**Kick-off: soft pneumatic arm for the tracking frame**

Our customers are robotics laboratories that study how air pressure maps to the pose of a soft arm. They need a soft continuum arm, driven only by compressed air, that hangs tip down in a camera-tracking frame. We expect to make 12 a year.

**Motion.** With 30 g at the tip it bends at least 100°. It twists at least 180° either way, and can bend and twist together. A full stroke takes 4 s. With the air vented it hangs limp.

**Supply.** The customer's panel has three regulated outlets, 0 to 276 kPa, in 4 mm tube, behind a 345 kPa relief valve. It also has a 3.3 V output, 12 mA at most, on a 5.5 x 2.1 mm plug. This must light a signal near the arm's root that marks the start of a run.

**Cameras.** They see 400 mm down from the arm's root and stand all round it. They need marks no more than 50 mm apart along the centreline, in clear view.

**Mounting.** One M8 screw comes through a frame upright and stands 12 to 14 mm proud. The arm's axis must be at least 180 mm from that upright. The complete unit weighs at most 600 g, so that one person can hold it while driving the screw.

**Handling.** People will pull on the arm and push hoses home: allow 50 N downward for each. A worn arm is changed in 10 minutes with hand tools, and the new one bends in the same direction within 3°. The room is dry and indoors.

**Cost.** Materials and bought parts are to stay under €250 a unit. We are a small workshop that builds laboratory apparatus by hand. There is no money for moulds, and one technician has about two days for each arm.

# The design

**What the arm has to overcome**

A bent arm has to lift itself. I expect about 130 g to hang from the root. In a full bend its centre is about 90 mm to the side and the 30 g payload about 200 mm, so the root sees 1.3 N x 0.09 m + 0.3 N x 0.20 m = 0.2 N m. The rubber's own stiffness comes on top. Twisting works mainly against rubber. The mount sees something harsher, a 50 N pull by hand.

**Three outlets, three motions**

Three tubes that each lengthen under pressure would bend the arm in any direction, but could never twist it. A bending section above a twisting one would do both, but the lower section's hoses would have to pass the upper one, where they stiffen it and hide marks.

I lay three tubes side by side over the whole length instead. That length is 294 mm, which leaves the cameras about 100 mm of view below the tip. One bends and two twist in opposite senses, so each outlet has one job. The price is that the arm bends one way only, away from the bending tube.

A single rubber body with three chambers would need a mould. Separate tubes can be made from stock latex on a plain mandrel, which suits 12 a year and the cost aim.

**Thread decides what air does**

Each tube is latex, 17.5 mm outside and 13.5 mm bore, wound with thread and brushed with 0.4 mm of liquid latex.

The bending tube has cotton helices of both hands at 85° from the axis. They stop it swelling but let it lengthen. One aramid braid, the spine, runs straight along the side facing the other tubes and stops that side lengthening, so the tube curls. At 241 kPa the air pushes with 0.241 MPa x 241 mm² = 58 N. At 8.8 mm from the spine that gives 0.51 N m, against 0.2 N m of weight.

The twisting tubes have twelve cotton threads at 60°, right-hand on one and left-hand on the other, and six straight threads that hold the length. The helix has a lead of 33 mm, so at 276 kPa the moment is 66 N x 33 mm / π = 0.70 N m.

The 2 mm latex wall is there for the vented tubes, which are squeezed short in a bend and sheared in a twist. I expect them to stay round up to the rated 241 kPa of bend. Above that, both twisting tubes keep 20 kPa. This is still to be tested.

Rubber cement joins the tubes at 19.5 mm pitch, and one 0.3 mm coat of black latex covers each groove. A thicker coat would hinder the twist.

**Sealing the tube ends**

Air pushes each end fitting out with 0.276 MPa x 154 mm² = 42 N. The fittings are turned acetal with a 14 mm ridge and a 12.6 mm groove, and two cable ties squeeze the latex into the groove. The bands of neighbouring tubes stay at least 0.5 mm apart. The tie gun needs room all round, so each tube is tied and leak-tested before the three are joined.

**A root that lets go of a worn arm**

Cementing the tubes into the bracket would make the bracket a consumable. Instead, the inlet barbs slide sideways into a printed insert, which snaps up into a slit collar. A ledge carries it, a lip closes round the barbs' flanges, and a 5 mm key takes the twist and sets the heading. One cable tie round two lugs keeps the collar shut.

The collar, a 12 mm rod and a screw foot are one PETG print. A 50 N pull at 62 mm from the rod's end gives 3,100 N mm / 166 mm³ = 19 MPa. A hose pushed onto the farthest barb acts at 70 mm and gives 21 MPa. The notch effect at the 2 mm fillet, about 1.5, makes that some 32 MPa, against about 45 MPa for PETG printed along the layers. I print it with the rod lying, so that this stress runs along the layers.

**Reaching the upright**

The same printed rod carried on to an upright 180 mm away would see 50 N x 180 mm / 166 mm³ = 54 MPa, more than PETG bears. A thicker one would hold, but the M8 thread would then be in plastic, which creeps under a tightened screw. A 150 mm length of 30 mm slotted aluminium profile covers the distance. It weighs about 205 g; steel of the same section would use up the whole mass limit. At the upright 50 N x 219 mm = 11 N m, so the M8 screw must hold 11,000 / 15 = 730 N, which is light duty for it.

**Hoses, lamp and marks**

The hoses leave upward and arch back to a printed port plate on top of the rail, so none runs along the moving length. They are bought polyurethane, 9 x 6 mm; latex hose would balloon. Brass reducers take the panel's 4 mm tube. Their 6.8 mm barbs let the M8x1 nuts pass over them.

The panel's lines leave the plate downward. Under the rail the ports would end 5 mm above the first ring, and a line that turns in a 25 mm radius would cross its view. On top they end 45 mm above the ring, and the turned line stays 18 mm clear of it. The lamp's plug and the turn of its cord take some 45 of their 59 mm. Two cable ties, which aren't in the model yet, are to hold the lines to the upright, and they run off up it.

One tube and its hose hold about 50 ml, and near 60 ml at full twist. They need some 170 ml of free air to reach 276 kPa, or 2.6 l/min over 4 s.

A 5 mm red lamp with a 150 ohm resistor draws (3.3 - 2.0) / 150 = 9 mA. Its wires follow one hose and pass through a notch in the insert. Left to hang, the 90 mm of lead and lamp below the notch would cross the view of the first ring, which starts 34 mm down. The wires are therefore solid copper, bent outward under the collar, and hold the lamp 5 mm above the ring.

Six printed clips, 44 mm apart, carry the tape marks. They spring on from the side, because the insert at one end and the tie heads at the other are already in the way.

**Building and changing it**

1. Wind and brush the tubes, then fit, tie and leak-test each one.
2. Slide the barbs into the insert, which serves as the jig, and cement the tubes with the spine inward.
3. Clip on the rings, fix the tape and press the lamp's lead into the insert's notch, which the collar will close.
4. Screw bracket, port plate and ports to the rail.
5. Snap the arm up into the collar, tie the lugs, then fit lamp and hoses.

To change an arm, pull the hoses off the barbs and cut the lug tie. Spread the lugs by 8 mm, push the insert 1 mm toward them and lower it, then slip the lamp lead out of its notch. The insert and barbs go with the arm.

**Check against the brief**

- **Bend, 100° with 30 g:** to be tested. Rubber alone allows 0.51 N m x 0.26 m / 0.048 N m² (an estimated stiffness) = 158° at 241 kPa; with weight and payload I estimate 125°.
- **Twist, 180° each way:** to be tested. I estimate about 200° at 207 kPa.
- **Bend and twist together:** to be tested. The vented tube may dent.
- **4 s stroke:** to be tested. The air demand is small.
- **Limp when vented:** met. No valve or spring lies between port and tube.
- **Camera height, 400 mm:** met, 294 mm.
- **Marks within 50 mm:** met, 44 mm at most.
- **Clear view all round:** met only once the panel's lines are tied to the upright, and those ties are still to be added. The lamp ends 5 mm above the first ring, and the lines turn off above it too.
- **Supply, 276 kPa in 4 mm tube:** the ports fit; the wound tubes are to be tested, also at the relief valve's 345 kPa.
- **Lamp, 12 mA on a 5.5 x 2.1 mm plug:** met, 9 mA and a matching socket.
- **M8 screw, 14 mm proud:** met, with 16 mm of thread.
- **Distance from upright, 180 mm:** met, 219 mm.
- **Mass, 600 g:** met by sum, about 540 g.
- **50 N on arm and hoses:** to be tested. Bracket and rail hold by the sums above, and the port plate sees under 2 MPa. The tied tube ends need a pull test. A hose pushed home also turns the rail with 50 N x 28 mm = 1.4 N m, which only the friction under the single M8 screw resists, so its tightening torque must be worked out and given in the instructions.
- **Change in 10 minutes, heading within 3°:** to be tested. The key allows 0.8° either way, and cementing adds its own error.
- **Dry indoor room:** met; latex and PETG suit it.
- **Two days' work for each arm:** to be tested.
- **Cost, €250:** not costed, so still open; I have to price the parts list before release. Stock latex, brushed skins, printed parts and cable ties serve it, and nothing needs a mould.

Known weak spots: the angles depend on the latex batch, so each arm needs its own calibration. A full twist shortens the arm by an estimated 3 % and bows it by some 20°. The tip offers three flat caps and no tool flange, so a gripper has to bring its own fixing.

design.py (build123d, millimetres) builds the pieces and their assembly, and ends with product, the parts list, where each made piece names the folder of its shop programs. Its other words: bodies: what moves as one, the first standing still; joins: how the copies of a body hold; joints: a tree, each at 0 in the pose drawn; cables: drawn only; order: each copy with the way it comes from, and how far; show: about six seconds of the product at work; stands: false if it is held, hung or bolted down; mounted: what a wall, door or bench holds; slings: cloth or cord fast to two bodies; in_place: wound, tied or threaded where it sits; yearly: how many are made in a year; spec: the ratings, loads, sizes and flows of such a product; drives: what moves each axis; tools: tool points with their payload. Part 1 of 2:

FILE: design.py
"""Soft continuum arm: one bending and two twisting thread-wound rubber tubes, cemented side by side.

Each tube is a latex tube, wound with thread on a mandrel and brushed over with liquid latex, which dries to one skin.
Latex tubes, threads, skins, cement and seam all run unbroken from root to tip, with no joint anywhere. They are listed as
seven stretches, from ring to ring, only so that each stretch can follow the two rings that it lies between
"""
import math
from itertools import accumulate

from build123d import *


# Lengths along the arm
RINGS = 6
ROOT, TIP = 0, RINGS  # the first and the last stretch
RING_PITCH = 44
END_LENGTH = 36  # collar to first ring, and last ring to the tubes' ends
CUFF = 15.5  # the tied part of each end, which stays straight
PLUG_CAP = 2
RING_Z = [PLUG_CAP + END_LENGTH + RING_PITCH * k for k in reversed(range(RINGS))]
COLLAR_Z = RING_Z[0] + END_LENGTH

# One wound tube, from the inside out
LATEX_BORE, LATEX_D = 13.5, 17.5  # the 2 mm wall keeps a vented tube round while its neighbour bends or twists it
THREAD_T, THREAD_W = 0.15, 0.6  # thread as it lies flattened in the skin
SKIN_WALL = 0.4  # dried, between the ribs: it covers both layers of thread
SKIN_D = LATEX_D + 2 * SKIN_WALL
RIB_H = 0.25
BEND_RIB_R, TWIST_RIB_R, TWIST_ROOT_R = 1.8, 3.6, 15  # the twisting tubes' in a section square to the axis
TUBE_D = SKIN_D + 2 * RIB_H
BEND_LEAD, BEND_STARTS = RING_PITCH / 9, 2  # 85 degrees from the axis; the starts of each hand leave gaps under 2
TWIST_LEAD, TWIST_STARTS = RING_PITCH * 3 / 4, 12  # 60 degrees from the axis, where the threads lie
STRAIGHT_THREADS, STRAIGHT_PLIES = 6, 4  # each is laid fourfold, side by side
SPINE_W = 1.2

# The bundle
TUBE_PITCH = 19.5
TUBE_CIRCLE = TUBE_PITCH / math.sqrt(3)
BEND, RIGHT, LEFT = range(3)  # the bending tube, and the tubes with a right-hand and a left-hand helix
TUBE_ANGLES = (180, 300, 60)
CLOCK = -15  # the bundle's turn in the collar
SEAM_R, SEAM_T, SEAM_SPAN = 5.8, 0.3, 76  # the latex layer across each groove: one coat, as a thicker one hinders the twist
GLUE_W = 3  # the cement line between two tubes
CORE_D = 2 * TUBE_CIRCLE - TUBE_D  # the cement that fills the middle
SPINE_R = (LATEX_D + THREAD_T) / 2  # from the bending tube's axis, toward the middle

# Marker rings
RING_H, RING_WALL = 4, 2.4
RING_GRIP = 0.3  # how deep a ring presses into the skin
RING_GAP, RING_NOTCH_R, RING_CUSP_R = 9, 2.2, 8
MARK_W, MARK_T = 2.2, 0.15
MARKS = ((RIGHT, 0), (RIGHT, -70), (BEND, 80), (LEFT, -80), (BEND, -80), (LEFT, 0))  # tube, and angle from its crown

# Barbs and plugs
NOSE_L, NOSE_TIP_D, NOSE_LEAD_IN = 19, 12.5, 2
RIDGE_D, GROOVE_D = 14, 12.6  # the ridges press the latex lightly against its threads; the ties make the seal
GROOVE_START, FLANK = 3, 0.9  # from the tube's end; one groove, up to the cuff's end, takes both ties
SQUEEZE = 0.4  # of the latex under the ties, a side
SINK = (LATEX_BORE - GROOVE_D) / 2 + SQUEEZE  # how far the ties draw the wall in
NOSE_BORE, NOSE_BORE_DEPTH = 9, 13
PLUG_CAP_D = 18.5
NECK_D, BARB_FLANGE_D, BARB_FLANGE_H = 10, 15, 2
STEM_L, STEM_D, STEM_RIDGE_D, STEM_TIP_D, STEM_CONE, AIR_BORE = 14, 6.3, 7.2, 5.6, 4, 4  # for hose of 6 mm bore
EDGE, LEAD_IN, DRILL_POINT = 0.4, 0.6, 118

# Cable ties: the band's width and thickness, and the head's width, length and height
TIE, WIDE_TIE, THIN_TIE = (3.6, 1.1, 6, 6, 4.4), (4.8, 1.3, 8, 8, 5.5), (2.8, 1, 5, 5, 4)
TIE_BITE, TIE_TAIL = 0.1, 2.8
TIE_R = SKIN_D / 2 - SINK - TIE_BITE  # the wide bands of two neighbours stay 0.5 apart
STATIONS = (6.5, 12)  # of the two ties, from the tube's end
# Two ties on each end of each tube: end, tube, station, and the way that the head points
TIES = ((ROOT, BEND, 1, 150), (ROOT, RIGHT, 1, 185), (ROOT, LEFT, 0, 305),
        (TIP, BEND, 0, 120), (TIP, BEND, 1, 190), (TIP, RIGHT, 0, 345), (TIP, RIGHT, 1, 185), (TIP, LEFT, 0, 355))
WIDE_TIES = ((ROOT, BEND, 0, 205), (ROOT, RIGHT, 0, 255), (ROOT, LEFT, 1, 45), (TIP, LEFT, 1, 45))

# Bracket and insert
COLLAR_D, COLLAR_BORE, COLLAR_H = 48, 43, 11
LEDGE_BORE, LEDGE_H, LIP, LIP_PLAY = 41.4, 2, 2.5, 0.4  # the insert lies in a groove between ledge and square lip
LEDGE_RAMP, INSERT_RAMP = (0.8, 1.6), (1, 2.5)  # width and height of the lead-ins that spring the collar open
LUG_X, LUG_TIE_X = 41, 30
LUG_W, SLIT_W = 8.4, 2.4  # the slit takes up 0.75 of diameter
ROD_D, ROOT_R = 12, 2
PIP_X, PIP_D, PIP_H, PIP_R = -47, 4, 2, 1
FOOT_X, FOOT_T, FOOT_SIZE, FOOT_PITCH, FOOT_R = -64, 5, 30, 21, 1.5
INSERT_H = 9
HOSE_SEAT = INSERT_H + BARB_FLANGE_H
KEY_W, KEY_L, KEY_ANGLE = 5, 5, 240  # between two barbs, and too wide for the lead's notch
PRINT_PLAY = 0.3
WIRE_HOLE_D, WIRE_THROAT, WIRE_HOLE_R, WIRE_HOLE_ANGLE = 2.8, 2, 17, 120
M4_D, M4_CLEAR, M4_CORE, M4_PITCH = 4, 4.5, 3.3, 0.7

# The frame's cross rail, with the air and lamp connectors on both sides of it
RAIL_X, RAIL_Z = FOOT_X - FOOT_T, COLLAR_Z + COLLAR_H / 2
RAIL_L, RAIL_BORE, RAIL_TAP_DEPTH = 150, 6.8, 11
M8_D, M8_PITCH, M8_DEPTH = 8, 1.25, 16  # in the far end, for the screw of the frame's upright
SLOT_W, SLOT_LIP, SLOT_ROOM, SLOT_SIDE, SLOT_FLOOR = 6.2, 2, 12.4, 3, 6.8  # slot 6, for M4 slot nuts
PLATE_T, PLATE_MARGIN, PLATE_R, PLATE_SCREW_PITCH = 10, 11, 8, 30
PORT_Y, PORT_SIDES = 28, (1, -1, 1)  # room beside the rail for the reducers and their release collets
PORT_WALL, PORT_POCKET_D, REDUCER_AF = 3, 14, 12
PLATE_Z = RAIL_Z + FOOT_SIZE / 2  # on top, so that the panel's lines can turn off above the first ring
PORT_Z = PLATE_Z + PLATE_T - PORT_WALL
FOOT_SCREW_L, PLATE_SCREW_L = 12, 16
SLOT_NUT_L, SLOT_NUT_BODY, SLOT_NUT_NECK = 10, 2.8, 1.4
PORT_THREAD, PORT_HOLE, REDUCER_THREAD_L, NUT_H = 8, 8.4, 10, 4
REDUCER_RIDGE_D = 6.8  # under the minor diameter of the M8x1 nut, which goes on over the barb
PUSH_IN_L, PUSH_IN_DEPTH, SUPPLY_D, SUPPLY_BORE = 16, 13, 4, 2.5  # the regulators' 4 mm tube
SOCKET_AT, SOCKET_L = (-184, -PORT_Y), 13

# Hoses: each arch as radii and the angles that they turn through
HOSE_D, HOSE_BORE = 9, 6
HOSE_RISE = 54  # straight up from the barb's shoulder, so that the arch comes down on the port plate from above
ARCHES = (((40, 22), (100, 68), (72, 90)), ((60, 44), (100, 46), (74, 90)), ((35, 22), (135, 68), (78, 90)))

# Lamp lead: points from the middle of the collar's underside
WIRE_D, WIRE_LAY = 1.2, 21
WIRE_WAY = ((-56, -8, 133), (-35, -5, 122), (-22, -4, 108), (-13, -3, 91), (-5, 0, 73), (-3, 3, 48), (-2.5, 8, 23))
WIRE_FALL, LEAD_TIES, LEAD_TIE_BITE = ((-181, -28, 60), (-167, -25, 79)), (60, 0), 0.2  # ties: degrees down from the amber hose's crown
SLEEVE_WAY = ((1, 24, -7), (19, 25, -8), (30, 23, -8), (51, 21, -13), (68, 21, -23))  # solid wires hold the lamp out, above the first ring
SLEEVE_DROP, SLEEVE_BEND, SLEEVE_LAP, SLEEVE_TAPER, SLEEVE_SEAL = 5, 6, 3, 13, 2.5
SLEEVE_THIN, SLEEVE_THICK, SLEEVE_WALL = 3.3, 5.2, 0.3
LED_LEGS, LED_LEG_W, LED_LEG_L = 2.54, 0.5, 4
RESISTOR_D, RESISTOR_L, RESISTOR_LEG, SOLDER_LAP = 1.8, 3.4, 2, 1.2
RESISTOR_AT = (LED_LEGS / 2 - LED_LEG_W, 0, SOLDER_LAP - LED_LEG_L)
PAIR_OFFSET = HOSE_D / 2 + WIRE_D + 0.1  # from the hose's axis to the twisted pair's

# Motion of the whole arm, shared among the stretches by their free length
# The ranges are the controller's limits; how far a pressure goes toward them depends on the latex, and is calibrated for each arm.
# In a twist the straight threads wind round the arm, and shorten and bow it a little; the joints keep it straight
BEND_RANGE, TWIST_RANGE, STROKE_SECONDS = 165, 360, 4
BEND_BAR, TWIST_BAR, MOST_BAR = 2.41, 2.07, 2.76  # rated, and highest
# Blocked, in N m a bar. Rubber keeps its volume, so the air works on the whole circle that the threads enclose
THRUST = 0.1 * math.pi / 4 * LATEX_D ** 2
BEND_MOMENT = THRUST * SPINE_R / 1000  # 0.51 rated, 0.59 at most
TWIST_MOMENT = THRUST * TWIST_LEAD / math.pi / 1000  # 0.52 rated, 0.70 at most
HAND = 50  # N: a pull on the arm, or a hose pushed home
LATEX_GRAMS = 0.00093 * math.pi / 4 * (LATEX_D ** 2 - LATEX_BORE ** 2)  # a millimetre of tube

FROM_BASE = (Align.CENTER, Align.CENTER, Align.MIN)
FROM_TOP = (Align.CENTER, Align.CENTER, Align.MAX)


def polar(r, angle):
    return r * math.cos(math.radians(angle)), r * math.sin(math.radians(angle))


LOBES = [polar(TUBE_CIRCLE, angle) for angle in TUBE_ANGLES]
TUBES = [polar(TUBE_CIRCLE, angle + CLOCK) for angle in TUBE_ANGLES]
WIRE_HOLE = polar(WIRE_HOLE_R, WIRE_HOLE_ANGLE + CLOCK)


def arch_span(arch):
    """How far toward the rail a hose comes down from where it rose."""
    turns = [0, *accumulate(angle for _, angle in arch)]
    return sum(polar(r, a)[0] - polar(r, b)[0] for (r, _), a, b in zip(arch, turns, turns[1:]))


SWINGS = [math.degrees(math.asin((y - side * PORT_Y) / arch_span(arch))) for (_, y), side, arch in zip(TUBES, PORT_SIDES, ARCHES)]
PORTS = [(x - polar(arch_span(arch), swing)[0], side * PORT_Y) for (x, _), side, arch, swing in zip(TUBES, PORT_SIDES, ARCHES, SWINGS)]
PLATE_X, PLATE_L = (PORTS[RIGHT][0] + PORTS[LEFT][0]) / 2, PORTS[RIGHT][0] - PORTS[LEFT][0] + 2 * PLATE_MARGIN
PLATE_SCREWS_X = [PLATE_X + side * PLATE_SCREW_PITCH / 2 for side in (1, -1)]
ELBOW, KINK, LAMP_AT = map(Vector, SLEEVE_WAY[2:])
TAPER = Plane(ELBOW + (KINK - ELBOW).normalized() * (SLEEVE_LAP + 1), z_dir=KINK - ELBOW)
LAMP_WAY = (LAMP_AT - KINK).normalized()
LAMP_PLANE = Plane(LAMP_AT, (0, 1, 0), LAMP_WAY)
FOOT_HOLES = [(u * FOOT_PITCH / 2, v * FOOT_PITCH / 2) for u in (-1, 1) for v in (-1, 1)]


def groove_circle(d, groove_r):
    """From the arm's axis to the centre of a radius that touches two lobes."""
    return TUBE_CIRCLE / 2 + math.sqrt((d / 2 + groove_r) ** 2 - (TUBE_PITCH / 2) ** 2)


def trefoil(d, groove_r):
    """The bundle's outline: three lobes, with a radius in each groove."""
    centre = groove_circle(d, groove_r)
    with BuildSketch(mode=Mode.PRIVATE) as outline:
        Polygon(*[polar(centre if k % 2 == 0 else TUBE_CIRCLE, 60 * k) for k in range(6)], align=None)
        with Locations(*LOBES):
            Circle(d / 2)
        with PolarLocations(centre, 3):
            Circle(groove_r, mode=Mode.SUBTRACT)
    return outline.sketch


def twisted(face, length, lead):
    """A section drawn down the axis while it turns; a positive lead is right-handed."""
    return Solid.extrude_linear_with_rotation(face, (0, 0, 0), (0, 0, -length), 360 * length / lead)


def band_section(r, thickness, span):
    """A thin band that lies on a circle, over span degrees."""
    with BuildSketch(mode=Mode.PRIVATE) as band:
        with BuildLine():
            inner = CenterArc((0, 0), r, -span / 2, span)
            outer = CenterArc((0, 0), r + thickness, -span / 2, span)
            Line(inner @ 0, outer @ 0)
            Line(inner @ 1, outer @ 1)
        make_face()
    return band.face()


def half_section(corners):
    """The sketch of a round piece from its (radius, z) corners."""
    with BuildSketch(Plane.XZ, mode=Mode.PRIVATE) as section:
        Polygon(*corners, align=None)
    return section.sketch


# ---- The wound tubes. Every stretch starts in the middle of a ring at z = 0 and runs down. ----
def make_latex_tube(length=RING_PITCH):
    with BuildPart() as tube:
        Cylinder(LATEX_D / 2, length, align=FROM_TOP)
        Cylinder(LATEX_BORE / 2, length, align=FROM_TOP, mode=Mode.SUBTRACT)
    return tube.part


def cuff_outline(r, sink):
    """A layer's (radius, z) corners, from the tube's end up: the ties draw it in by sink."""
    return [(r, 0), (r, GROOVE_START), (r - sink, GROOVE_START + FLANK), (r - sink, CUFF - FLANK), (r, CUFF)]


def cuff_section(bore, d):
    """The tied end of a layer, at the foot of the last stretch."""
    return Pos(0, 0, -END_LENGTH) * half_section(cuff_outline(d / 2, SINK) + cuff_outline(bore / 2, SINK)[::-1])


def make_latex_tube_end():
    """As it sits: drawn into the fitting's groove by the ties."""
    with BuildPart() as tube:
        add(make_latex_tube(END_LENGTH - CUFF))
        revolve(cuff_section(LATEX_BORE, LATEX_D), Axis.Z)
    return tube.part


def threads(tied, layer, lead, count, width=THREAD_W, first=0):
    """Evenly spread threads of the inner (0) or outer (1) layer; without a lead they run straight.

    In a tied stretch they follow the tube down into the groove, and end beyond both ties.
    """
    r = LATEX_D / 2 + layer * THREAD_T
    turn = 360 / lead if lead else 0
    span = math.degrees(width * math.hypot(1 / r, math.radians(turn)))

    def at(depth):
        return Pos(0, 0, -depth) * Rot(0, 0, -turn * depth)

    def section(sink):
        return band_section(r - sink, THREAD_T, span)

    def run(sink, length):
        return twisted(section(sink), length, lead) if lead else Solid.extrude(section(sink), (0, 0, -length))

    free = END_LENGTH - CUFF if tied else RING_PITCH
    with BuildPart(mode=Mode.PRIVATE) as thread:
        add(run(0, free))
        if tied:
            loft([at(free + FLANK * k / 4) * section(SINK * k / 4) for k in range(5)])
            add(at(free + FLANK) * run(SINK, CUFF - GROOVE_START - 2 * FLANK))
    return [solid.rotate(Axis.Z, first + 360 * k / count) for k in range(count) for solid in thread.solids()]


def make_bend_winding(tied=False):
    """+85 and -85 degrees: the tube cannot swell, only lengthen."""
    return Part(threads(tied, 0, BEND_LEAD, BEND_STARTS) + threads(tied, 1, -BEND_LEAD, BEND_STARTS))


def make_spine(tied=False):
    """The bending tube's one straight thread, along the glue line. It keeps that side from lengthening, with a pull of 75 N at most.

    It is laid first and the helices are wound over it, where they are drawn as crossing it
    """
    return Part(threads(tied, 0, None, 1, SPINE_W))


def twist_winding(tied, lead):
    """The straight threads straddle the line to the spine, so that all of them lie on the side that shortens in a bend.

    In a spiral the spine goes slack, and those nearest to it take over its pull.
    """
    return Part(threads(tied, 0, None, STRAIGHT_THREADS, STRAIGHT_PLIES * THREAD_W, 180 / STRAIGHT_THREADS) + threads(tied, 1, lead, TWIST_STARTS))


def make_right_winding(tied=False):
    """0 and +60 degrees: the tube keeps its length and unwinds, turning the tip anticlockwise seen from above."""
    return twist_winding(tied, TWIST_LEAD)


def make_left_winding(tied=False):
    """0 and -60 degrees: the same, clockwise."""
    return twist_winding(tied, -TWIST_LEAD)


# A skin is liquid latex, brushed over the whole wound tube while it turns on its mandrel. It soaks the threads, fills the room
# between them and bonds to the tube, so the threads lie inside it; its ribs are the threads showing through.
def make_bend_skin(tied=False):
    length = END_LENGTH - CUFF if tied else RING_PITCH
    step = BEND_LEAD / BEND_STARTS  # the opposed helices' ribs are drawn level
    with BuildPart() as skin:
        with BuildSketch(Plane.XZ):
            with Locations(*[(TUBE_D / 2 - BEND_RIB_R, -step * (k + 0.5)) for k in range(round(length / step))]):
                Circle(BEND_RIB_R)
            Rectangle(SKIN_D / 2, length, align=(Align.MIN, Align.MAX))
            Rectangle(TUBE_D, length, align=(Align.MIN, Align.MAX), mode=Mode.INTERSECT)
            Rectangle(LATEX_D / 2, length, align=(Align.MIN, Align.MAX), mode=Mode.SUBTRACT)
        revolve(axis=Axis.Z)
        if tied:
            revolve(cuff_section(LATEX_D, SKIN_D), Axis.Z)
    return skin.part


def twist_skin(tied, lead):
    length = END_LENGTH - CUFF if tied else RING_PITCH
    with BuildSketch(mode=Mode.PRIVATE) as ribbed:
        Circle(LATEX_BORE / 2)
        with PolarLocations(TUBE_D / 2 - TWIST_RIB_R, TWIST_STARTS):
            Circle(TWIST_RIB_R)
        fillet(ribbed.vertices(), TWIST_ROOT_R)
    with BuildPart() as skin:
        add(twisted(ribbed.face(), length, lead))
        Cylinder(LATEX_D / 2, length, align=FROM_TOP, mode=Mode.SUBTRACT)
        if tied:
            revolve(cuff_section(LATEX_D, SKIN_D), Axis.Z)
    return skin.part


def make_right_skin(tied=False):
    return twist_skin(tied, TWIST_LEAD)


def make_left_skin(tied=False):
    return twist_skin(tied, -TWIST_LEAD)


def make_seam(length=RING_PITCH):
    """The cement lines between the tubes, and the black latex layer that covers each groove."""
    centre = groove_circle(TUBE_D, SEAM_R)
    with BuildPart() as seam:
        with BuildSketch():
            with PolarLocations(centre, 3):
                add(band_section(SEAM_R, SEAM_T, SEAM_SPAN), rotation=180)
            with PolarLocations(TUBE_CIRCLE / 2, 3):
                Rectangle(GLUE_W, GLUE_W)
            with Locations(*LOBES):
                Circle(TUBE_D / 2, mode=Mode.SUBTRACT)
        extrude(amount=-length)
    return seam.part


def make_core(length=RING_PITCH):
    """The cement that fills the middle and bonds the bending tube to its neighbours along its spine, drawn round"""
    with BuildPart() as core:
        with Locations((0, 0, -length / 2)):
            Cylinder(CORE_D / 2, length - RING_H)
    return core.part


def make_core_node(length=RING_H):
    """The same cement, where it stays straight: inside a ring, or between the barbs up to the insert"""
    with BuildPart() as node:
        with Locations((0, 0, -RING_H / 2)):
            Cylinder(CORE_D / 2, length, align=FROM_BASE)
    return node.part


# ---- Rings ----
def make_marker_ring():
    """An open clip that carries the marks that the cameras follow. Its gap springs open by 10 to pass the pinched bundle."""
    inner, outer = trefoil(TUBE_D - 2 * RING_GRIP, RING_CUSP_R), trefoil(TUBE_D + 2 * RING_WALL, RING_NOTCH_R)
    with BuildPart() as ring:
        with BuildSketch():
            add(outer)
            add(inner, mode=Mode.SUBTRACT)
            with Locations(LOBES[BEND]):  # open over the bending tube
                Polygon((0, 0), (-TUBE_D, RING_GAP), (-TUBE_D, -RING_GAP), align=None, mode=Mode.SUBTRACT)
        extrude(amount=RING_H / 2, both=True)
        chamfer(ring.edges().group_by(Axis.Z)[0] + ring.edges().group_by(Axis.Z)[-1], EDGE)
    return ring.part


def make_marker_tape():
    r = TUBE_D / 2 + RING_WALL
    with BuildPart() as tape:
        extrude(band_section(r, MARK_T, math.degrees(MARK_W / r)), amount=RING_H / 2 - EDGE, both=True)
    return tape.part


# ---- End fittings. z = 0 is the tube's end, and the nose points along +z into the tube. ----
def nose_outline():
    """From the nose's tip toward the tube's end: a lead-in, the ridge, and the groove under the ties."""
    return [(NOSE_TIP_D / 2, NOSE_L), (RIDGE_D / 2, NOSE_L - NOSE_LEAD_IN), *cuff_outline(RIDGE_D / 2, (RIDGE_D - GROOVE_D) / 2)[:0:-1]]


def plug_outline():
    cap = PLUG_CAP_D / 2
    return nose_outline() + [(RIDGE_D / 2, 0), (cap, 0), (cap, 2 * EDGE - PLUG_CAP), (cap - 2 * EDGE, -PLUG_CAP)]


def stem_outline(z, way, ridge_d=STEM_RIDGE_D):
    """A barb for the hose, from its root at z to its tip."""
    ridge = z + way * (STEM_L - STEM_CONE)
    return [(STEM_D / 2, z), (STEM_D / 2, ridge - way * (ridge_d - STEM_D) / 2), (ridge_d / 2, ridge), (STEM_TIP_D / 2, z + way * STEM_L)]


def neck_outline():
    """Between the nose and the flange; it slides into a slot of the insert."""
    return [(RIDGE_D / 2, PRINT_PLAY), (NECK_D / 2, PRINT_PLAY), (NECK_D / 2, -INSERT_H), (BARB_FLANGE_D / 2, -INSERT_H)]


def barb_outline():
    flange = BARB_FLANGE_D / 2
    return nose_outline() + neck_outline() + [(flange, EDGE - HOSE_SEAT), (flange - EDGE, -HOSE_SEAT)] + stem_outline(-HOSE_SEAT, -1)


def drilled(d, depth):
    """A hole in the nose, with the drill's point."""
    return [(0, NOSE_L), (d / 2, NOSE_L), (d / 2, NOSE_L - depth), (0, NOSE_L - depth - d / 2 / math.tan(math.radians(DRILL_POINT / 2)))]


def make_tip_plug():
    with BuildPart() as plug:
        revolve(half_section([(0, NOSE_L), *plug_outline(), (0, -PLUG_CAP)]), Axis.Z)
        revolve(half_section(drilled(NOSE_BORE, NOSE_BORE_DEPTH)), Axis.Z, mode=Mode.SUBTRACT)
    return plug.part


def make_inlet_barb():
    with BuildPart() as barb:
        revolve(half_section([(0, NOSE_L), *barb_outline(), (0, -HOSE_SEAT - STEM_L)]), Axis.Z)
        revolve(half_section(drilled(NOSE_BORE, NOSE_BORE_DEPTH)), Axis.Z, mode=Mode.SUBTRACT)
        Hole(AIR_BORE / 2)
    return barb.part


def tie_head(tie, inside):
    """Neck, head and cut tail of a tie, standing out along +x from a band whose inside is at that x."""
    band, thickness, width, length, height = tie
    with BuildPart(mode=Mode.PRIVATE) as head:
        with Locations((inside + thickness + 0.1 + height / 2, 0, 0)):
            Box(height, length, width)
        fillet(head.edges(), 0.6)
        with Locations((inside + thickness / 2, 0, 0)):
            Box(height + TIE_TAIL, thickness, band, align=(Align.MIN, Align.CENTER, Align.CENTER))
    return head.part


def make_tie(tie=TIE):
    band, thickness = tie[:2]
    head = tie_head(tie, TIE_R)
    with BuildPart() as loop:
        Cylinder(TIE_R + thickness, band)
        Cylinder(TIE_R, band, mode=Mode.SUBTRACT)
        add(head)
    return loop.part


def make_lug_tie():
    band, thickness = THIN_TIE[:2]
    head = tie_head(THIN_TIE, COLLAR_H / 2)
    with BuildPart() as loop:
        with BuildSketch():
            RectangleRounded(COLLAR_H + 2 * thickness, LUG_W + 2 * thickness, thickness)
            Rectangle(COLLAR_H, LUG_W, mode=Mode.SUBTRACT)
        extrude(amount=band / 2, both=True)
        add(head)
    return loop.part


def make_lead_tie():
    """Round the amber hose, at the origin, and the twisted pair beside it"""
    hose, pair = HOSE_D / 2 - LEAD_TIE_BITE, PAIR_OFFSET - HOSE_D / 2 + LEAD_TIE_BITE
    touch = math.degrees(math.acos((pair - hose) / PAIR_OFFSET))
    band, thickness = THIN_TIE[:2]
    head = tie_head(THIN_TIE, hose)
    with BuildPart() as loop:
        with BuildSketch():
            for grown, mode in ((thickness, Mode.ADD), (0, Mode.SUBTRACT)):
                with BuildLine():
                    big = CenterArc((0, 0), hose + grown, -touch, 2 * touch)
                    small = CenterArc((-PAIR_OFFSET, 0), pair + grown, touch, 360 - 2 * touch)
                    Line(big @ 1, small @ 0)
                    Line(small @ 1, big @ 0)
                make_face(mode=mode)
        extrude(amount=band / 2, both=True)
        add(head)
    return loop.part


# ---- Base. z = 0 is the collar's underside. ----
def make_bracket():
    """Foot, rod and slit collar in one piece. A tie round the two lugs draws the collar shut.

    The collar hardly opens at the rod. To take the arm out: cut the tie, spread the lugs by 8, push the insert 1 toward them, and lower it.
    """
    rod_axis = Plane.YZ.offset(FOOT_X).shift_origin((FOOT_X, 0, COLLAR_H / 2))
    with BuildPart() as bracket:
        with BuildSketch() as collar:
            Circle(COLLAR_D / 2)
            Rectangle(LUG_X, LUG_W, align=(Align.MIN, Align.CENTER))
            fillet(collar.vertices().group_by(Axis.X)[-2], ROOT_R)
        extrude(amount=COLLAR_H)
        with BuildSketch(rod_axis):
            Circle(ROD_D / 2)
            Rectangle(ROD_D, COLLAR_H, mode=Mode.INTERSECT)  # flats, flush with the collar
        extrude(amount=-FOOT_X - LEDGE_BORE / 2)
        fillet(bracket.edges().filter_by(GeomType.BSPLINE), ROOT_R)
        with BuildSketch(rod_axis):
            RectangleRounded(FOOT_SIZE, FOOT_SIZE, FOOT_R)
            with GridLocations(FOOT_PITCH, FOOT_PITCH, 2, 2):
                Circle(M4_CLEAR / 2, mode=Mode.SUBTRACT)
        extrude(amount=-FOOT_T)
        fillet(bracket.faces().filter_by(Axis.X).sort_by(Axis.X)[1].inner_wires().sort_by(SortBy.LENGTH)[-1].edges(), ROOT_R)
        with Locations((PIP_X, 0, COLLAR_H)):
            Cylinder(PIP_D / 2, PIP_H, align=FROM_BASE)
        fillet(bracket.edges().filter_by_position(Axis.Z, COLLAR_H + PIP_H / 2, COLLAR_H + PIP_H + EDGE).filter_by(GeomType.CIRCLE).filter_by(Plane.XY), PIP_R)
        # the insert's seat, from below: a lead-in, the ledge that carries the arm, the bore, and the lip that stops it and shuts the barbs in
        bore, ledge, lip = COLLAR_BORE / 2, LEDGE_BORE / 2, INSERT_H + LIP_PLAY
        seat = [(ledge + LEDGE_RAMP[0], 0), (ledge, LEDGE_RAMP[1]), (ledge, LEDGE_H), (bore, LEDGE_H), (bore, lip), (bore - LIP, lip), (bore - LIP, COLLAR_H)]
        revolve(half_section([(0, 0), *seat, (0, COLLAR_H)]), Axis.Z, mode=Mode.SUBTRACT)
        # the key takes the twist and sets the way that the arm bends
        with BuildSketch(Plane((0, 0, 0), (*polar(1, KEY_ANGLE + CLOCK + 90), 0), (*polar(1, KEY_ANGLE + CLOCK), 0)).offset(bore - KEY_L)) as key:
            Rectangle(KEY_W, COLLAR_H, align=(Align.CENTER, Align.MIN))
            chamfer(key.vertices().group_by(Axis.Y)[0], LEAD_IN)
        extrude(amount=KEY_L + LEDGE_RAMP[0])
        with BuildSketch():
            Rectangle(LUG_X, SLIT_W, align=(Align.MIN, Align.CENTER))
        extrude(amount=COLLAR_H, mode=Mode.SUBTRACT)
    return bracket.part


def make_base_insert():
    """Takes the three finished tubes from the side by their barbs' necks, and grips the lamp's lead in a notch."""
    seat, step, slot = COLLAR_BORE / 2, LEDGE_BORE / 2 - PRINT_PLAY, NECK_D / 2 + PRINT_PLAY / 2
    mouth, flare = step - TUBE_CIRCLE - 3 * LEAD_IN, slot + 2 * LEAD_IN
    with BuildPart() as insert:
        rim = [(step - EDGE, 0), (step, EDGE), (step, LEDGE_H), (seat, LEDGE_H), (seat, INSERT_H - INSERT_RAMP[1]), (seat - INSERT_RAMP[0], INSERT_H)]
        revolve(half_section([(0, 0), *rim, (0, INSERT_H)]), Axis.Z)
        with BuildSketch():
            with PolarLocations(TUBE_CIRCLE, 3, TUBE_ANGLES[BEND] + CLOCK):
                Circle(slot)
                Polygon((0, -slot), (mouth, -slot), (seat - TUBE_CIRCLE, -flare), (seat - TUBE_CIRCLE, flare), (mouth, slot), (0, slot), align=None)
            with PolarLocations(seat, 1, KEY_ANGLE + CLOCK):
                Rectangle(2 * (KEY_L + PRINT_PLAY), KEY_W + 2 * PRINT_PLAY)
            with PolarLocations(WIRE_HOLE_R, 1, WIRE_HOLE_ANGLE + CLOCK):
                Circle(WIRE_HOLE_D / 2)
                Rectangle(seat, WIRE_THROAT, align=(Align.MIN, Align.CENTER))
        extrude(amount=INSERT_H, mode=Mode.SUBTRACT)
    return insert.part


def rail_section():
    """Outline and holes of the 30 mm slotted profile."""
    half, mouth, room = FOOT_SIZE / 2, SLOT_W / 2, SLOT_ROOM / 2
    flank = [(half, mouth), (half - SLOT_LIP, mouth), (half - SLOT_LIP, room), (half - SLOT_LIP - SLOT_SIDE, room), (SLOT_FLOOR, mouth)]
    side = [(half, 1 - half), *[(x, -y) for x, y in flank], *reversed(flank), (half, half - 1)]
    outline = [(x * c - y * s, x * s + y * c) for c, s in ((1, 0), (0, 1), (-1, 0), (0, -1)) for x, y in side]
    return outline, [(0, 0, RAIL_BORE), *[(u, v, M4_CORE) for u, v in FOOT_HOLES]]


def make_rail():
    outline, holes = rail_section()
    with BuildPart() as rail:
        with BuildSketch(Plane.YZ):
            Polygon(*outline, align=None)
            for u, v, d in holes:
                with Locations((u, v)):
                    Circle(d / 2, mode=Mode.SUBTRACT)
        extrude(amount=-RAIL_L)
        with BuildSketch(Plane.YZ):
            with Locations(*FOOT_HOLES):
                Circle(M4_D / 2)
        extrude(amount=-RAIL_TAP_DEPTH, mode=Mode.SUBTRACT)
        with BuildSketch(Plane.YZ.offset(-RAIL_L)):
            Circle(M8_D / 2)
        extrude(amount=M8_DEPTH, mode=Mode.SUBTRACT)
    return rail.part


def make_port_plate():
    """Lies across the top of the rail, and carries beside it the three air ports and the lamp's socket, where the control panel's lines plug in"""
    holes = [*PORTS, SOCKET_AT]
    with BuildPart() as plate:
        with BuildSketch():
            with Locations((PLATE_X, 0)):
                RectangleRounded(PLATE_L, 2 * (PORT_Y + PLATE_MARGIN), PLATE_R)
        extrude(amount=PLATE_T)
        chamfer(plate.edges().group_by(Axis.Z)[-1], EDGE)
        with BuildSketch():
            with Locations(*PORTS):  # these keep the reducers from turning
                RegularPolygon(REDUCER_AF / 2 + PRINT_PLAY, 6, major_radius=False)
            with Locations(SOCKET_AT):
                Circle(PORT_POCKET_D / 2)
        extrude(amount=PLATE_T - PORT_WALL, mode=Mode.SUBTRACT)
        with Locations(*holes):
            Hole(PORT_HOLE / 2)
        with Locations(*[(x, 0) for x in PLATE_SCREWS_X]):
            Hole(M4_CLEAR / 2)
    return plate.part


# ---- Hoses, lamp and standard parts ----
def piped(way, d, bore):
    with BuildPart(mode=Mode.PRIVATE) as pipe:
        with BuildSketch(Plane(way @ 0, z_dir=way % 0)):
            Circle(d / 2)
            Circle(bore / 2, mode=Mode.SUBTRACT)
        sweep(path=way)
    return pipe.part


def make_hose(tube):
    """From the shoulder of a tube's barb, at the origin, to its reducer."""
    end = PORT_Z + REDUCER_THREAD_L - COLLAR_Z - HOSE_SEAT
    with BuildLine() as way:
        last = Line((0, 0), (0, HOSE_RISE))
        for radius, angle in ARCHES[tube]:
            last = JernArc(last @ 1, last % 1, radius, angle)
        Line(last @ 1, ((last @ 1).X, end))
    return piped(Plane.XZ * way.wire(), HOSE_D, HOSE_BORE)


def make_reducer():
    """4 mm push-in port below z = 0, M8x1 through the plate, and a barb for the 6 mm hose."""
    with BuildPart() as reducer:
        with BuildSketch():
            RegularPolygon(REDUCER_AF / 2, 6, major_radius=False)
        extrude(amount=-5)
        stem = stem_outline(REDUCER_THREAD_L, 1, REDUCER_RIDGE_D)
        collet = [(r, z - PUSH_IN_L) for r, z in ((0, 0), (4.7, 0), (4.7, 1.2), (3.3, 1.2), (3.3, 2.5), (5, 2.5))]
        revolve(half_section([*collet, (5, 0), (PORT_THREAD / 2, 0), (PORT_THREAD / 2, REDUCER_THREAD_L), *stem, (0, stem[-1][1])]), Axis.Z)
        Hole(1.5)
        with Locations((0, 0, -PUSH_IN_L)):
            Cylinder(SUPPLY_D / 2, PUSH_IN_DEPTH, align=FROM_BASE, mode=Mode.SUBTRACT)
    return reducer.part


def make_port_nut():
    """ISO 4035 M8x1."""
    with BuildPart() as nut:
        with BuildSketch():
            RegularPolygon(6.5, 6, major_radius=False)
        extrude(amount=NUT_H)
        revolve(half_section([(4, 0), (6.5, 0), (7.8, 0.8), (7.8, NUT_H - 0.8), (6.5, NUT_H), (4, NUT_H)]), Axis.Z, mode=Mode.INTERSECT)
    return nut.part


def make_lamp_socket():
    """5.5 x 2.1 panel jack."""
    with BuildPart() as socket:
        revolve(half_section([(0, -SOCKET_L), (3.25, -SOCKET_L), (3.25, -8), (4, -8), (4, 0), (5, 0), (5, 2), (2.85, 2), (2.85, -7), (1, -7), (1, 1), (0, 1)]), Axis.Z)
    return socket.part


def make_screw(length):
    """ISO 4762 M4."""
    with BuildPart() as screw:
        revolve(half_section([(0, -length), (1.55, -length), (2, 0.5 - length), (2, 0), (3.5, 0), (3.5, 3.6), (3.15, 4), (0, 4)]), Axis.Z)
        with BuildSketch(Plane.XY.offset(4)):
            RegularPolygon(1.5, 6, major_radius=False)
        extrude(amount=-2.2, mode=Mode.SUBTRACT)
    return screw.part


def make_slot_nut():
    with BuildPart() as nut:
        Box(SLOT_NUT_L, SLOT_ROOM - 1, SLOT_NUT_BODY, align=FROM_TOP)
        Box(SLOT_NUT_L, SLOT_W - EDGE, SLOT_NUT_NECK, align=FROM_BASE)
        Hole(M4_D / 2)
    return nut.part


def make_lamp():
    with BuildPart() as lamp:
        revolve(half_section([(0, 0), (2.9, 0), (2.9, 1), (2.5, 1), (2.5, 8.6), (0, 8.6)]), Axis.Z)
        fillet(lamp.edges().group_by(Axis.Z)[-1], 2.45)
        with GridLocations(LED_LEGS, 0, 2, 1):
            Box(LED_LEG_W, LED_LEG_W, LED_LEG_L, align=FROM_TOP)
    return lamp.part


def make_resistor():
    with BuildPart() as resistor:
        Cylinder(LED_LEG_W / 2, RESISTOR_L + 2 * RESISTOR_LEG, align=FROM_TOP)
        with Locations((0, 0, -RESISTOR_LEG)):
            Cylinder(RESISTOR_D / 2, RESISTOR_L, align=FROM_TOP)
    return resistor.part


def lead_way(*last):
    """The lamp's lead, from above the notch in the insert; z = 0 is the collar's underside."""
    return FilletPolyline((*WIRE_HOLE, COLLAR_H), (*WIRE_HOLE, -SLEEVE_DROP), *SLEEVE_WAY[:3], *last, radius=SLEEVE_BEND).wire()


def make_lead_sleeve():
    """Thin heat-shrink over the two wires."""
    return piped(lead_way(TAPER.origin + TAPER.z_dir * SLEEVE_LAP), SLEEVE_THIN, SLEEVE_THIN - 2 * SLEEVE_WALL)


def make_lamp_sleeve():
    """Thick heat-shrink over the resistor and the lamp's legs, shrunk down on the thin one."""
    thin, thick = SLEEVE_THIN / 2, SLEEVE_THICK / 2
    way = FilletPolyline(TAPER.origin + TAPER.z_dir * SLEEVE_TAPER, KINK, LAMP_AT, radius=2 * SLEEVE_BEND).wire()
    with BuildPart() as sleeve:
        add(piped(way, SLEEVE_THICK, SLEEVE_THICK - 2 * SLEEVE_WALL))
        cone = [(thin, 0), (thin + SLEEVE_WALL, 0), (thin + SLEEVE_WALL, SLEEVE_LAP), (thick, SLEEVE_TAPER), (thick - SLEEVE_WALL, SLEEVE_TAPER), (thin, SLEEVE_LAP)]
        revolve(TAPER * half_section(cone), Axis(TAPER.origin, TAPER.z_dir))
        with BuildSketch(LAMP_PLANE):  # its lining of glue closes round the lamp's legs
            Circle(thick - SLEEVE_WALL / 2)
            with GridLocations(LED_LEGS, 0, 2, 1):
                Rectangle(LED_LEG_W, LED_LEG_W, mode=Mode.SUBTRACT)
        extrude(amount=-SLEEVE_SEAL)
    return sleeve.part


# ---- Places ----
BUNDLE = Rot(0, 0, CLOCK)
SEATS = [BUNDLE * Pos(lobe) for lobe in LOBES]
FLIP = Rot(180, 0, 0)
COLLAR = Pos(0, 0, COLLAR_Z)
LAMP = COLLAR * LAMP_PLANE.location
SOCKET = Pos(*SOCKET_AT, PORT_Z) * FLIP
HOSE_PLACES = [Pos(*tube, COLLAR_Z + HOSE_SEAT) * Rot(0, 0, swing) for tube, swing in zip(TUBES, SWINGS)]
NODE_Z = [COLLAR_Z - CUFF - RING_H / 2, *RING_Z]


def runs(*seats):
    """The five stretches between rings, on each seat."""
    return [Pos(0, 0, z) * seat for seat in seats for z in RING_Z[:-1]]


def ends(*seats):
    """The stretch up to the collar and the one down to the tip, on each seat."""
    return [place for seat in seats for place in (Pos(0, 0, RING_Z[0]) * seat * FLIP, Pos(0, 0, RING_Z[-1]) * seat)]


def on_amber(angle):
    """So many degrees down the amber hose's falling side: z along the hose, x toward the front."""
    *rise, (radius, _) = ARCHES[RIGHT]
    turns = [0, *accumulate(turn for _, turn in rise)]
    crown = HOSE_RISE + sum(polar(r, b)[1] - polar(r, a)[1] for (r, _), a, b in zip(rise, turns, turns[1:]))
    centre = HOSE_PLACES[RIGHT] * Pos(radius - arch_span(ARCHES[RIGHT]), 0, crown - radius)
    return centre * Rot(0, -angle, 0) * Plane((0, 0, radius), (0, -1, 0), (1, 0, 0)).location


def tie_place(end, tube, station, way):
    z = COLLAR_Z - STATIONS[station] if end == ROOT else PLUG_CAP + STATIONS[station]
    return Pos(*TUBES[tube], z) * Rot(0, 0, way)

if __name__ == "__main__":
    latex, latex_end = make_latex_tube(), make_latex_tube_end()
    bend_winding, bend_winding_end = make_bend_winding(), make_bend_winding(tied=True)
    right_winding, right_winding_end = make_right_winding(), make_right_winding(tied=True)
    left_winding, left_winding_end = make_left_winding(), make_left_winding(tied=True)
    bend_skin, bend_skin_end = make_bend_skin(), make_bend_skin(tied=True)
    right_skin, right_skin_end = make_right_skin(), make_right_skin(tied=True)
    left_skin, left_skin_end = make_left_skin(), make_left_skin(tied=True)
    seam, seam_end = make_seam(), make_seam(END_LENGTH - CUFF)
    spine, spine_end = make_spine(), make_spine(tied=True)
    core, core_end, node = make_core(), make_core(END_LENGTH - CUFF - RING_H / 2), make_core_node()
    ring, tape, plug, barb = make_marker_ring(), make_marker_tape(), make_tip_plug(), make_inlet_barb()
    tie, wide_tie, lead_tie = make_tie(), make_tie(WIDE_TIE), make_lead_tie()
    foot_screw, plate_screw, slot_nut = make_screw(FOOT_SCREW_L), make_screw(PLATE_SCREW_L), make_slot_nut()
    reducer, port_nut = make_reducer(), make_port_nut()
    assembly = Compound(children=[
        Pos(RAIL_X, 0, RAIL_Z) * make_rail(),  # Rail-1
        COLLAR * make_bracket(),  # Bracket-1
        *[Pos(FOOT_X, u, RAIL_Z + v) * Rot(0, 90, 0) * foot_screw for u, v in FOOT_HOLES],  # Foot screw
        COLLAR * make_base_insert(),  # Base insert-1
        Pos(LUG_TIE_X, 0, RAIL_Z) * Rot(0, 90, 0) * make_lug_tie(),  # Lug tie-1
        *[COLLAR * seat * FLIP * barb for seat in SEATS],  # Inlet barb
        *[place * latex for place in runs(*SEATS)],  # Latex tube
        *[place * latex_end for place in ends(*SEATS)],  # Latex tube end
        *[place * bend_winding for place in runs(SEATS[BEND])],  # Bend winding
        *[place * bend_winding_end for place in ends(SEATS[BEND])],  # Bend winding end
        *[place * right_winding for place in runs(SEATS[RIGHT])],  # Right winding
        *[place * right_winding_end for place in ends(SEATS[RIGHT])],  # Right winding end
        *[place * left_winding for place in runs(SEATS[LEFT])],  # Left winding
        *[place * left_winding_end for place in ends(SEATS[LEFT])],  # Left winding end
        *[place * bend_skin for place in runs(SEATS[BEND])],  # Bend skin
        *[place * bend_skin_end for place in ends(SEATS[BEND])],  # Bend skin end
        *[place * right_skin for place in runs(SEATS[RIGHT])],  # Right skin
        *[place * right_skin_end for place in ends(SEATS[RIGHT])],  # Right skin end
        *[place * left_skin for place in runs(SEATS[LEFT])],  # Left skin
        *[place * left_skin_end for place in ends(SEATS[LEFT])],  # Left skin end
        *[place * seam for place in runs(BUNDLE)],  # Seam
        *[place * seam_end for place in ends(BUNDLE)],  # Seam end
        *[place * spine for place in runs(SEATS[BEND])],  # Spine
        *[place * spine_end for place in ends(SEATS[BEND])],  # Spine end
        *[place * core for place in runs(BUNDLE)],  # Core
        *[place * core_end for place in ends(BUNDLE)],  # Core end
        Pos(0, 0, NODE_Z[ROOT]) * make_core_node(CUFF + RING_H),  # Core root-1
        *[Pos(0, 0, z) * node for z in RING_Z],  # Core node
        *[Pos(0, 0, z) * BUNDLE * ring for z in RING_Z],  # Marker ring
        *[Pos(0, 0, z) * SEATS[tube] * Rot(0, 0, TUBE_ANGLES[tube] + angle) * tape for z in RING_Z for tube, angle in MARKS],  # Marker tape
        *[Pos(0, 0, PLUG_CAP) * seat * plug for seat in SEATS],  # Tip plug
        *[tie_place(*where) * tie for where in TIES],  # Tie
        *[tie_place(*where) * wide_tie for where in WIDE_TIES],  # Wide tie
        HOSE_PLACES[BEND] * make_hose(BEND),  # Clear hose-1
        HOSE_PLACES[RIGHT] * make_hose(RIGHT),  # Amber hose-1
        HOSE_PLACES[LEFT] * make_hose(LEFT),  # Pale hose-1
        Pos(0, 0, PLATE_Z) * make_port_plate(),  # Port plate-1
        *[Pos(x, 0, PLATE_Z + PLATE_T) * plate_screw for x in PLATE_SCREWS_X],  # Plate screw
        *[Pos(x, 0, PLATE_Z - SLOT_LIP) * slot_nut for x in PLATE_SCREWS_X],  # Slot nut
        *[Pos(*port, PORT_Z) * reducer for port in PORTS],  # Reducer
        SOCKET * make_lamp_socket(),  # Lamp socket-1
        *[Pos(*port, PLATE_Z + PLATE_T) * port_nut for port in (*PORTS, SOCKET_AT)],  # Port nut
        *[on_amber(angle) * lead_tie for angle in LEAD_TIES],  # Lead tie
        COLLAR * make_lead_sleeve(),  # Lead sleeve-1
        COLLAR * make_lamp_sleeve(),  # Lamp sleeve-1
        LAMP * make_lamp(),  # Lamp-1
        LAMP * Pos(RESISTOR_AT) * make_resistor(),  # Resistor-1
    ])


# ---- The product ----
STRETCHES = range(RINGS + 1)
FLEXING = range(RINGS)  # the last stretch flexes too, above its plugs, but goes with the last ring here
FRAMES = ["base", *[f"ring {k + 1}" for k in range(RINGS - 1)], "tip"]
SHARES = [(NODE_Z[k] - NODE_Z[k + 1]) / (NODE_Z[0] - NODE_Z[-1]) for k in FLEXING]
# Each tube's layers from the inside out: the piece, and which of the tubes that share it this one is
LAYERS = {
    BEND: (("Latex tube", 0), ("Bend winding", 0), ("Bend skin", 0)),
    RIGHT: (("Latex tube", 1), ("Right winding", 0), ("Right skin", 0)),
    LEFT: (("Latex tube", 2), ("Left winding", 0), ("Left skin", 0)),
}
TIED = [(f"{piece}-{n + 1}", end, tube) for piece, ties in (("Tie", TIES), ("Wide tie", WIDE_TIES)) for n, (end, tube, _, _) in enumerate(ties)]
NODES = ["Core root-1", *[f"Core node-{k + 1}" for k in range(RINGS)]]
HOSES = ("Clear hose-1", "Amber hose-1", "Pale hose-1")
ORANGE, SOAKED, BLACK = "#a8320e rubber", "#a8320e fabric", "#141212 rubber"


def copies(piece, count, first=1):
    return [f"{piece}-{n}" for n in range(first, first + count)]


def stretch(piece, k, row=0):
    """The copy of a long piece in stretch k, counted from the collar."""
    if k in (ROOT, TIP):
        return f"{piece} end-{2 * row + 1 + (k == TIP)}"
    return f"{piece}-{(RINGS - 1) * row + k}"


def layer(tube, depth, k):
    piece, row = LAYERS[tube][depth]
    return stretch(piece, k, row)


def wound(k):
    """The thread-wound tubes and their seam in stretch k."""
    return [layer(tube, depth, k) for tube in LAYERS for depth in range(3)] + [stretch("Spine", k), stretch("Seam", k)]


def ring_copies(k):
    return [f"Marker ring-{k + 1}", NODES[k + 1], *copies("Marker tape", len(MARKS), len(MARKS) * k + 1)]


def with_end(piece, entry):
    return {piece: entry, f"{piece} end": entry}


def hinge(motion, k, on, moves, at, axis, least, most):
    return {"name": f"{motion} {k + 1}", "type": "hinge", "on": on, "moves": moves, "at": [*at, (NODE_Z[k] + NODE_Z[k + 1]) / 2], "axis": axis,
            "range": [least * SHARES[k], most * SHARES[k]], "flexes": stretch("Core", k)}


def drive(motion, k, by, moment, bar, stroke):
    """What one tube's pressure gives in stretch k. All the stretches are one air chamber, and go with the first."""
    return {"joint": f"{motion} {k + 1}", "by": by, "rated": round(moment * bar, 2), "peak": round(moment * MOST_BAR, 2),
            "speed": stroke * SHARES[k] / STROKE_SECONDS, **({"with": f"{motion} 1"} if k else {})}


def pose(bend, twist):
    """Joint values for so many degrees of bend and twist of the whole arm."""
    return {f"{motion} {k + 1}": angle * SHARES[k] for motion, angle in (("bend", bend), ("twist", twist)) for k in FLEXING}


def across(heading):
    """Square to a lead's heading, toward the back."""
    return (Vector(0, 1, 0) - heading * heading.Y).normalized()


def lamp_wire(side, colour, end):
    """One wire of the twisted pair: from the socket along the amber hose, through the insert and the sleeves, to the lamp."""
    places = [SOCKET * Pos(0, 0, -SOCKET_L - SLEEVE_BEND), *[COLLAR * Pos(p) for p in WIRE_FALL],
              *[on_amber(angle) * Pos(-PAIR_OFFSET, 0) for angle in range(LEAD_TIES[0], LEAD_TIES[1] - 1, -15)],
              *[COLLAR * Pos(p) for p in WIRE_WAY], COLLAR * Pos(*WIRE_HOLE, COLLAR_H + WIRE_D)]
    arch = Edge.make_spline([place.position for place in places], [(0, 0, 1), (0, 0, -1)], scale=False)
    lead = COLLAR * lead_way(KINK, LAMP_AT - LAMP_WAY * 16)
    quarters = 4 * round(arch.length / WIRE_LAY)
    points = [(SOCKET * Pos(0, -side * 1.5, -SOCKET_L)).position]
    for way, steps, turn in ((arch, quarters, 90), (lead, 30, 0)):
        for n in range(steps + 1):
            heading = way % (n / steps)
            points.append(way @ (n / steps) + across(heading).rotate(Axis((0, 0, 0), heading), turn * n) * side * WIRE_D * 0.52)
    points.append((LAMP * end).position)
    ways = [(points[min(n + 1, len(points) - 1)] - points[max(n - 1, 0)]).normalized() for n in range(len(points))]
    return {"d": WIRE_D, "finish": colour, "through": [["base", list(p), list(w)] for p, w in zip(points, ways)]}


def put(names, way, travel):
    return {"put": names, "from": way, "travel": travel}


def actuator_steps(tube):
    """One tube is finished, sealed and tried for leaks on its own, with room all round it for the tie gun."""
    return [
        # One length of latex on a mandrel of its bore; each thread is wound and the skin is brushed from end to end in one run
        {"put": [layer(tube, 0, ROOT)]},
        *[put([layer(tube, 0, k)], DOWN, 10) for k in STRETCHES[1:]],
        *[{"put": [stretch("Spine", k)], "in_place": "wound"} for k in STRETCHES if tube == BEND],
        *[{"put": [layer(tube, 1, k)], "in_place": "wound"} for k in STRETCHES],
        *[{"put": [layer(tube, 2, k)], "in_place": "poured"} for k in STRETCHES],
        # Once it is dry and off the mandrel, the wetted noses slip in, and the ties draw its ends into their grooves
        put([f"Inlet barb-{tube + 1}"], UP, NOSE_L + 1),
        put([f"Tip plug-{tube + 1}"], DOWN, NOSE_L + 1),
        *[{"put": [tie], "in_place": "tied"} for tie, _, on in TIED if on == tube]]


UP, DOWN = [0, 0, 1], [0, 0, -1]
LATEX = {"bought": f"latex tube {LATEX_D} x {LATEX_BORE}", "material": "rubber NR", "finish": ORANGE}
SKIN = {"bought": "orange liquid latex, prevulcanised, to brush on", "material": "rubber NR", "finish": ORANGE}
CEMENT = {"bought": "rubber cement", "material": "rubber NR", "finish": BLACK}
# Cotton takes up the latex, and bears being pressed short in a bend. A thread carries 16 N at most, half of what breaks it
THREAD = {"bought": "cotton thread 0.35, tex 105", "material": "cord", "finish": SOAKED}
BRAID = {"bought": "aramid braid 0.5, 300 N", "material": "cord", "finish": SOAKED}
TIE_NYLON = {"material": "PA6", "finish": "#121214 plastic"}

product = {
    "name": "Soft continuum pneumatic arm",
    "yearly": 12,
    "pieces": {
        "Rail": {"folder": "rail", "material": "aluminium 6063-T6", "finish": "aluminium",
                 "threads": [{"male": False, "d": M4_D, "pitch": M4_PITCH, "from": [0, u, v], "to": [-RAIL_TAP_DEPTH, u, v]} for u, v in FOOT_HOLES]
                 + [{"male": False, "d": M8_D, "pitch": M8_PITCH, "from": [-RAIL_L, 0, 0], "to": [M8_DEPTH - RAIL_L, 0, 0]}]},
        "Bracket": {"folder": "bracket", "material": "PETG", "finish": "#d8d5ca plastic"},
        "Base insert": {"folder": "base_insert", "material": "PETG", "finish": "#d6c29a plastic"},
        "Port plate": {"folder": "port_plate", "material": "PETG", "finish": "#d8d5ca plastic"},
        "Marker ring": {"folder": "marker_ring", "material": "PETG", "finish": "#1b4fb0 plastic"},
        "Inlet barb": {"folder": "inlet_barb", "material": "acetal (POM)", "finish": "#e6e0d2 plastic"},
        "Tip plug": {"folder": "tip_plug", "material": "acetal (POM)", "finish": "#e0d4c4 plastic"},
        **with_end("Bend skin", SKIN),
        **with_end("Right skin", SKIN),
        **with_end("Left skin", SKIN),
        "Latex tube": {**LATEX, "grams": round(LATEX_GRAMS * RING_PITCH, 1)},
        "Latex tube end": {**LATEX, "grams": round(LATEX_GRAMS * END_LENGTH, 1)},
        **with_end("Bend winding", THREAD),
        **with_end("Right winding", THREAD),
        **with_end("Left winding", THREAD),
        **with_end("Seam", {"bought": "black latex rubber cement", "material": "rubber NR", "finish": BLACK}),
        **with_end("Spine", BRAID),
        **with_end("Core", CEMENT),
        "Core root": CEMENT,
        "Core node": CEMENT,
        "Marker tape": {"bought": "self-adhesive tracking tape", "material": "PVC", "finish": "#9fd6a0 plastic"},
        "Tie": {"bought": "cable tie 3.6 x 100", **TIE_NYLON},
        "Wide tie": {"bought": "cable tie 4.8 x 120", **TIE_NYLON},
        "Lug tie": {"bought": "cable tie 2.8 x 100", **TIE_NYLON},
        "Lead tie": {"bought": "cable tie 2.8 x 100", **TIE_NYLON},
        "Clear hose": {"bought": "clear polyurethane hose 9 x 6, 85 A, 6 bar", "material": "TPU", "finish": "#cfd6da plastic"},
        "Amber hose": {"bought": "amber polyurethane hose 9 x 6, 85 A, 6 bar", "material": "TPU", "finish": "#d9c88c rubber"},
        "Pale hose": {"bought": "white polyurethane hose 9 x 6, 85 A, 6 bar", "material": "TPU", "finish": "#e2e1da rubber"},
        "Reducer": {"bought": f"bulkhead reducer, 4 mm push-in to 6 mm barb with a ridge of {REDUCER_RIDGE_D}, M8x1, 10 bar", "material": "brass C360", "finish": "nickel",
                    "threads": [{"male": True, "d": PORT_THREAD, "pitch": 1, "from": [0, 0, 0], "to": [0, 0, REDUCER_THREAD_L]}]},
        "Port nut": {"bought": "ISO4035 M8x1"},
        "Lamp socket": {"bought": "JACK 5.5x2.1"},
        "Foot screw": {"bought": f"ISO4762 M4x{FOOT_SCREW_L}", "finish": "zinc steel"},
        "Plate screw": {"bought": f"ISO4762 M4x{PLATE_SCREW_L}", "finish": "zinc steel"},
        "Slot nut": {"bought": "slot nut M4, slot 6", "material": "mild steel S235", "finish": "zinc steel",
                     "threads": [{"male": False, "d": M4_D, "pitch": M4_PITCH, "from": [0, 0, SLOT_NUT_NECK], "to": [0, 0, -SLOT_NUT_BODY]}]},
        "Lamp": {"bought": "LED 5", "finish": "#a01424 plastic"},
        "Resistor": {"bought": "resistor 150 ohm 0.125 W", "material": "ceramic", "finish": "#c9b28a paint", "grams": 0.1},  # its two legs are tinned copper
        "Lead sleeve": {"bought": "heat-shrink sleeve 3.2", "material": "TPE", "finish": "#1c1c1c rubber"},
        "Lamp sleeve": {"bought": "glue-lined heat-shrink sleeve 6.4", "material": "TPE", "finish": "#1c1c1c rubber"},
    },
    "stands": False,
    "mounted": ["Rail-1"],  # its far end is screwed to an upright of the tracking frame
    "bodies": {
        "base": ["Rail-1"],
        **{f"stretch {k + 1}": [*wound(k), stretch("Core", k)] for k in FLEXING},
        **{f"ring {k + 1}": ring_copies(k) for k in range(RINGS - 1)},
        "tip": [*ring_copies(RINGS - 1), *wound(TIP), stretch("Core", TIP), *copies("Tip plug", 3), *[tie for tie, end, _ in TIED if end == TIP]],
    },
    "joins": [
        # The skin bonds to the latex all over, and pots the threads
        *[[layer(tube, depth, k), layer(tube, 2, k), "glue"] for k in STRETCHES for tube in LAYERS for depth in range(2)],
        *[[stretch("Spine", k), layer(BEND, 2, k), "glue"] for k in STRETCHES],
        *[[layer(tube, 2, k), stretch("Seam", k), "glue"] for k in STRETCHES for tube in LAYERS],
        *[[stretch("Core", k), layer(tube, 2, k), "glue"] for k in STRETCHES for tube in LAYERS],
        [NODES[ROOT], "Base insert-1", "glue"],
        *[[f"Marker ring-{n + 1}", layer(tube, 2, k), "clamp"] for n in range(RINGS) for k in (n, n + 1) for tube in LAYERS],
        *[[f"Marker ring-{n // len(MARKS) + 1}", f"Marker tape-{n + 1}", "glue"] for n in range(RINGS * len(MARKS))],
        # The latex sits snugly on barbs and plugs, and the ties squeeze it into their grooves
        *[[f"Inlet barb-{tube + 1}", layer(tube, 0, ROOT), "press"] for tube in LAYERS],
        *[[f"Tip plug-{tube + 1}", layer(tube, 0, TIP), "press"] for tube in LAYERS],
        *[[tie, layer(tube, 2, end), "tie"] for tie, end, tube in TIED],
        ["Lug tie-1", "Bracket-1", "tie"],
        ["Bracket-1", "Base insert-1", "snap"],  # the slit collar springs over it; the lug tie then takes up the play and keeps it shut
        *[[tie, HOSES[RIGHT], "tie"] for tie in copies("Lead tie", len(LEAD_TIES))],
        *[[HOSES[tube], f"{fitting}-{tube + 1}", "press"] for tube in LAYERS for fitting in ("Inlet barb", "Reducer")],
        ["Lead sleeve-1", "Base insert-1", "press"],
        ["Lamp sleeve-1", "Lead sleeve-1", "glue"],
        ["Lamp sleeve-1", "Lamp-1", "glue"],
        ["Resistor-1", "Lamp-1", "solder"],
    ],
    # The arm has no hinges. Its even curve and twist are shared out as one bend about the spine and one twist about the middle in each stretch
    "joints": [joint for k in FLEXING for joint in (
        hinge("twist", k, f"stretch {k + 1}", FRAMES[k + 1], (0, 0), UP, -TWIST_RANGE, TWIST_RANGE),
        hinge("bend", k, FRAMES[k], f"stretch {k + 1}", polar(SPINE_R - TUBE_CIRCLE, CLOCK), [*polar(1, CLOCK - 90), 0], 0, BEND_RANGE))],
    # Each stretch of the corded tubes is fast to the ring above it and the ring below it, and flexes between them
    "slings": [[copy, FRAMES[k], FRAMES[k + 1]] for k in FLEXING for copy in wound(k)],
    "drives": [entry for k in FLEXING for entry in (
        drive("bend", k, [NODES[k], stretch("Core", k)], BEND_MOMENT, BEND_BAR, BEND_RANGE),
        drive("twist", k, [stretch("Core", k), NODES[k + 1]], TWIST_MOMENT, TWIST_BAR, TWIST_RANGE))],
    "tools": [{"on": "Tip plug-1", "at": [0, 0, 0], "payload_kg": 0.03}],
    # Supplies, all from the control panel, which stands apart; its lines end at the port plate:
    #   bend          0 to 276 kPa, regulator 1 (24 V, 0 to 5 V from the computer's converter board), Reducer-1, clear hose
    #   twist, right  0 to 276 kPa, regulator 2, Reducer-2, amber hose
    #   twist, left   0 to 276 kPa, regulator 3, Reducer-3, pale hose
    #   lamp          3.3 V, 9 mA from an output of the computer, lamp socket, red wire, 150 ohm, lamp, black wire
    # Above the rated bending pressure, both twisting tubes keep 20 kPa, which holds them round
    # The panel has a filter and a 345 kPa relief valve. Its stop button drops an exhaust valve behind each regulator, and the arm hangs limp
    # The arm has no brake and no encoder: cameras read the marks on its rings, and the lamp gives them the start of a run.
    "cables": [lamp_wire(1, "#a02018 rubber", Pos(RESISTOR_AT) * Pos(0, 0, -RESISTOR_L - 2 * RESISTOR_LEG)),
               lamp_wire(-1, "black rubber", Pos(-LED_LEGS / 2, 0, -LED_LEG_L))],
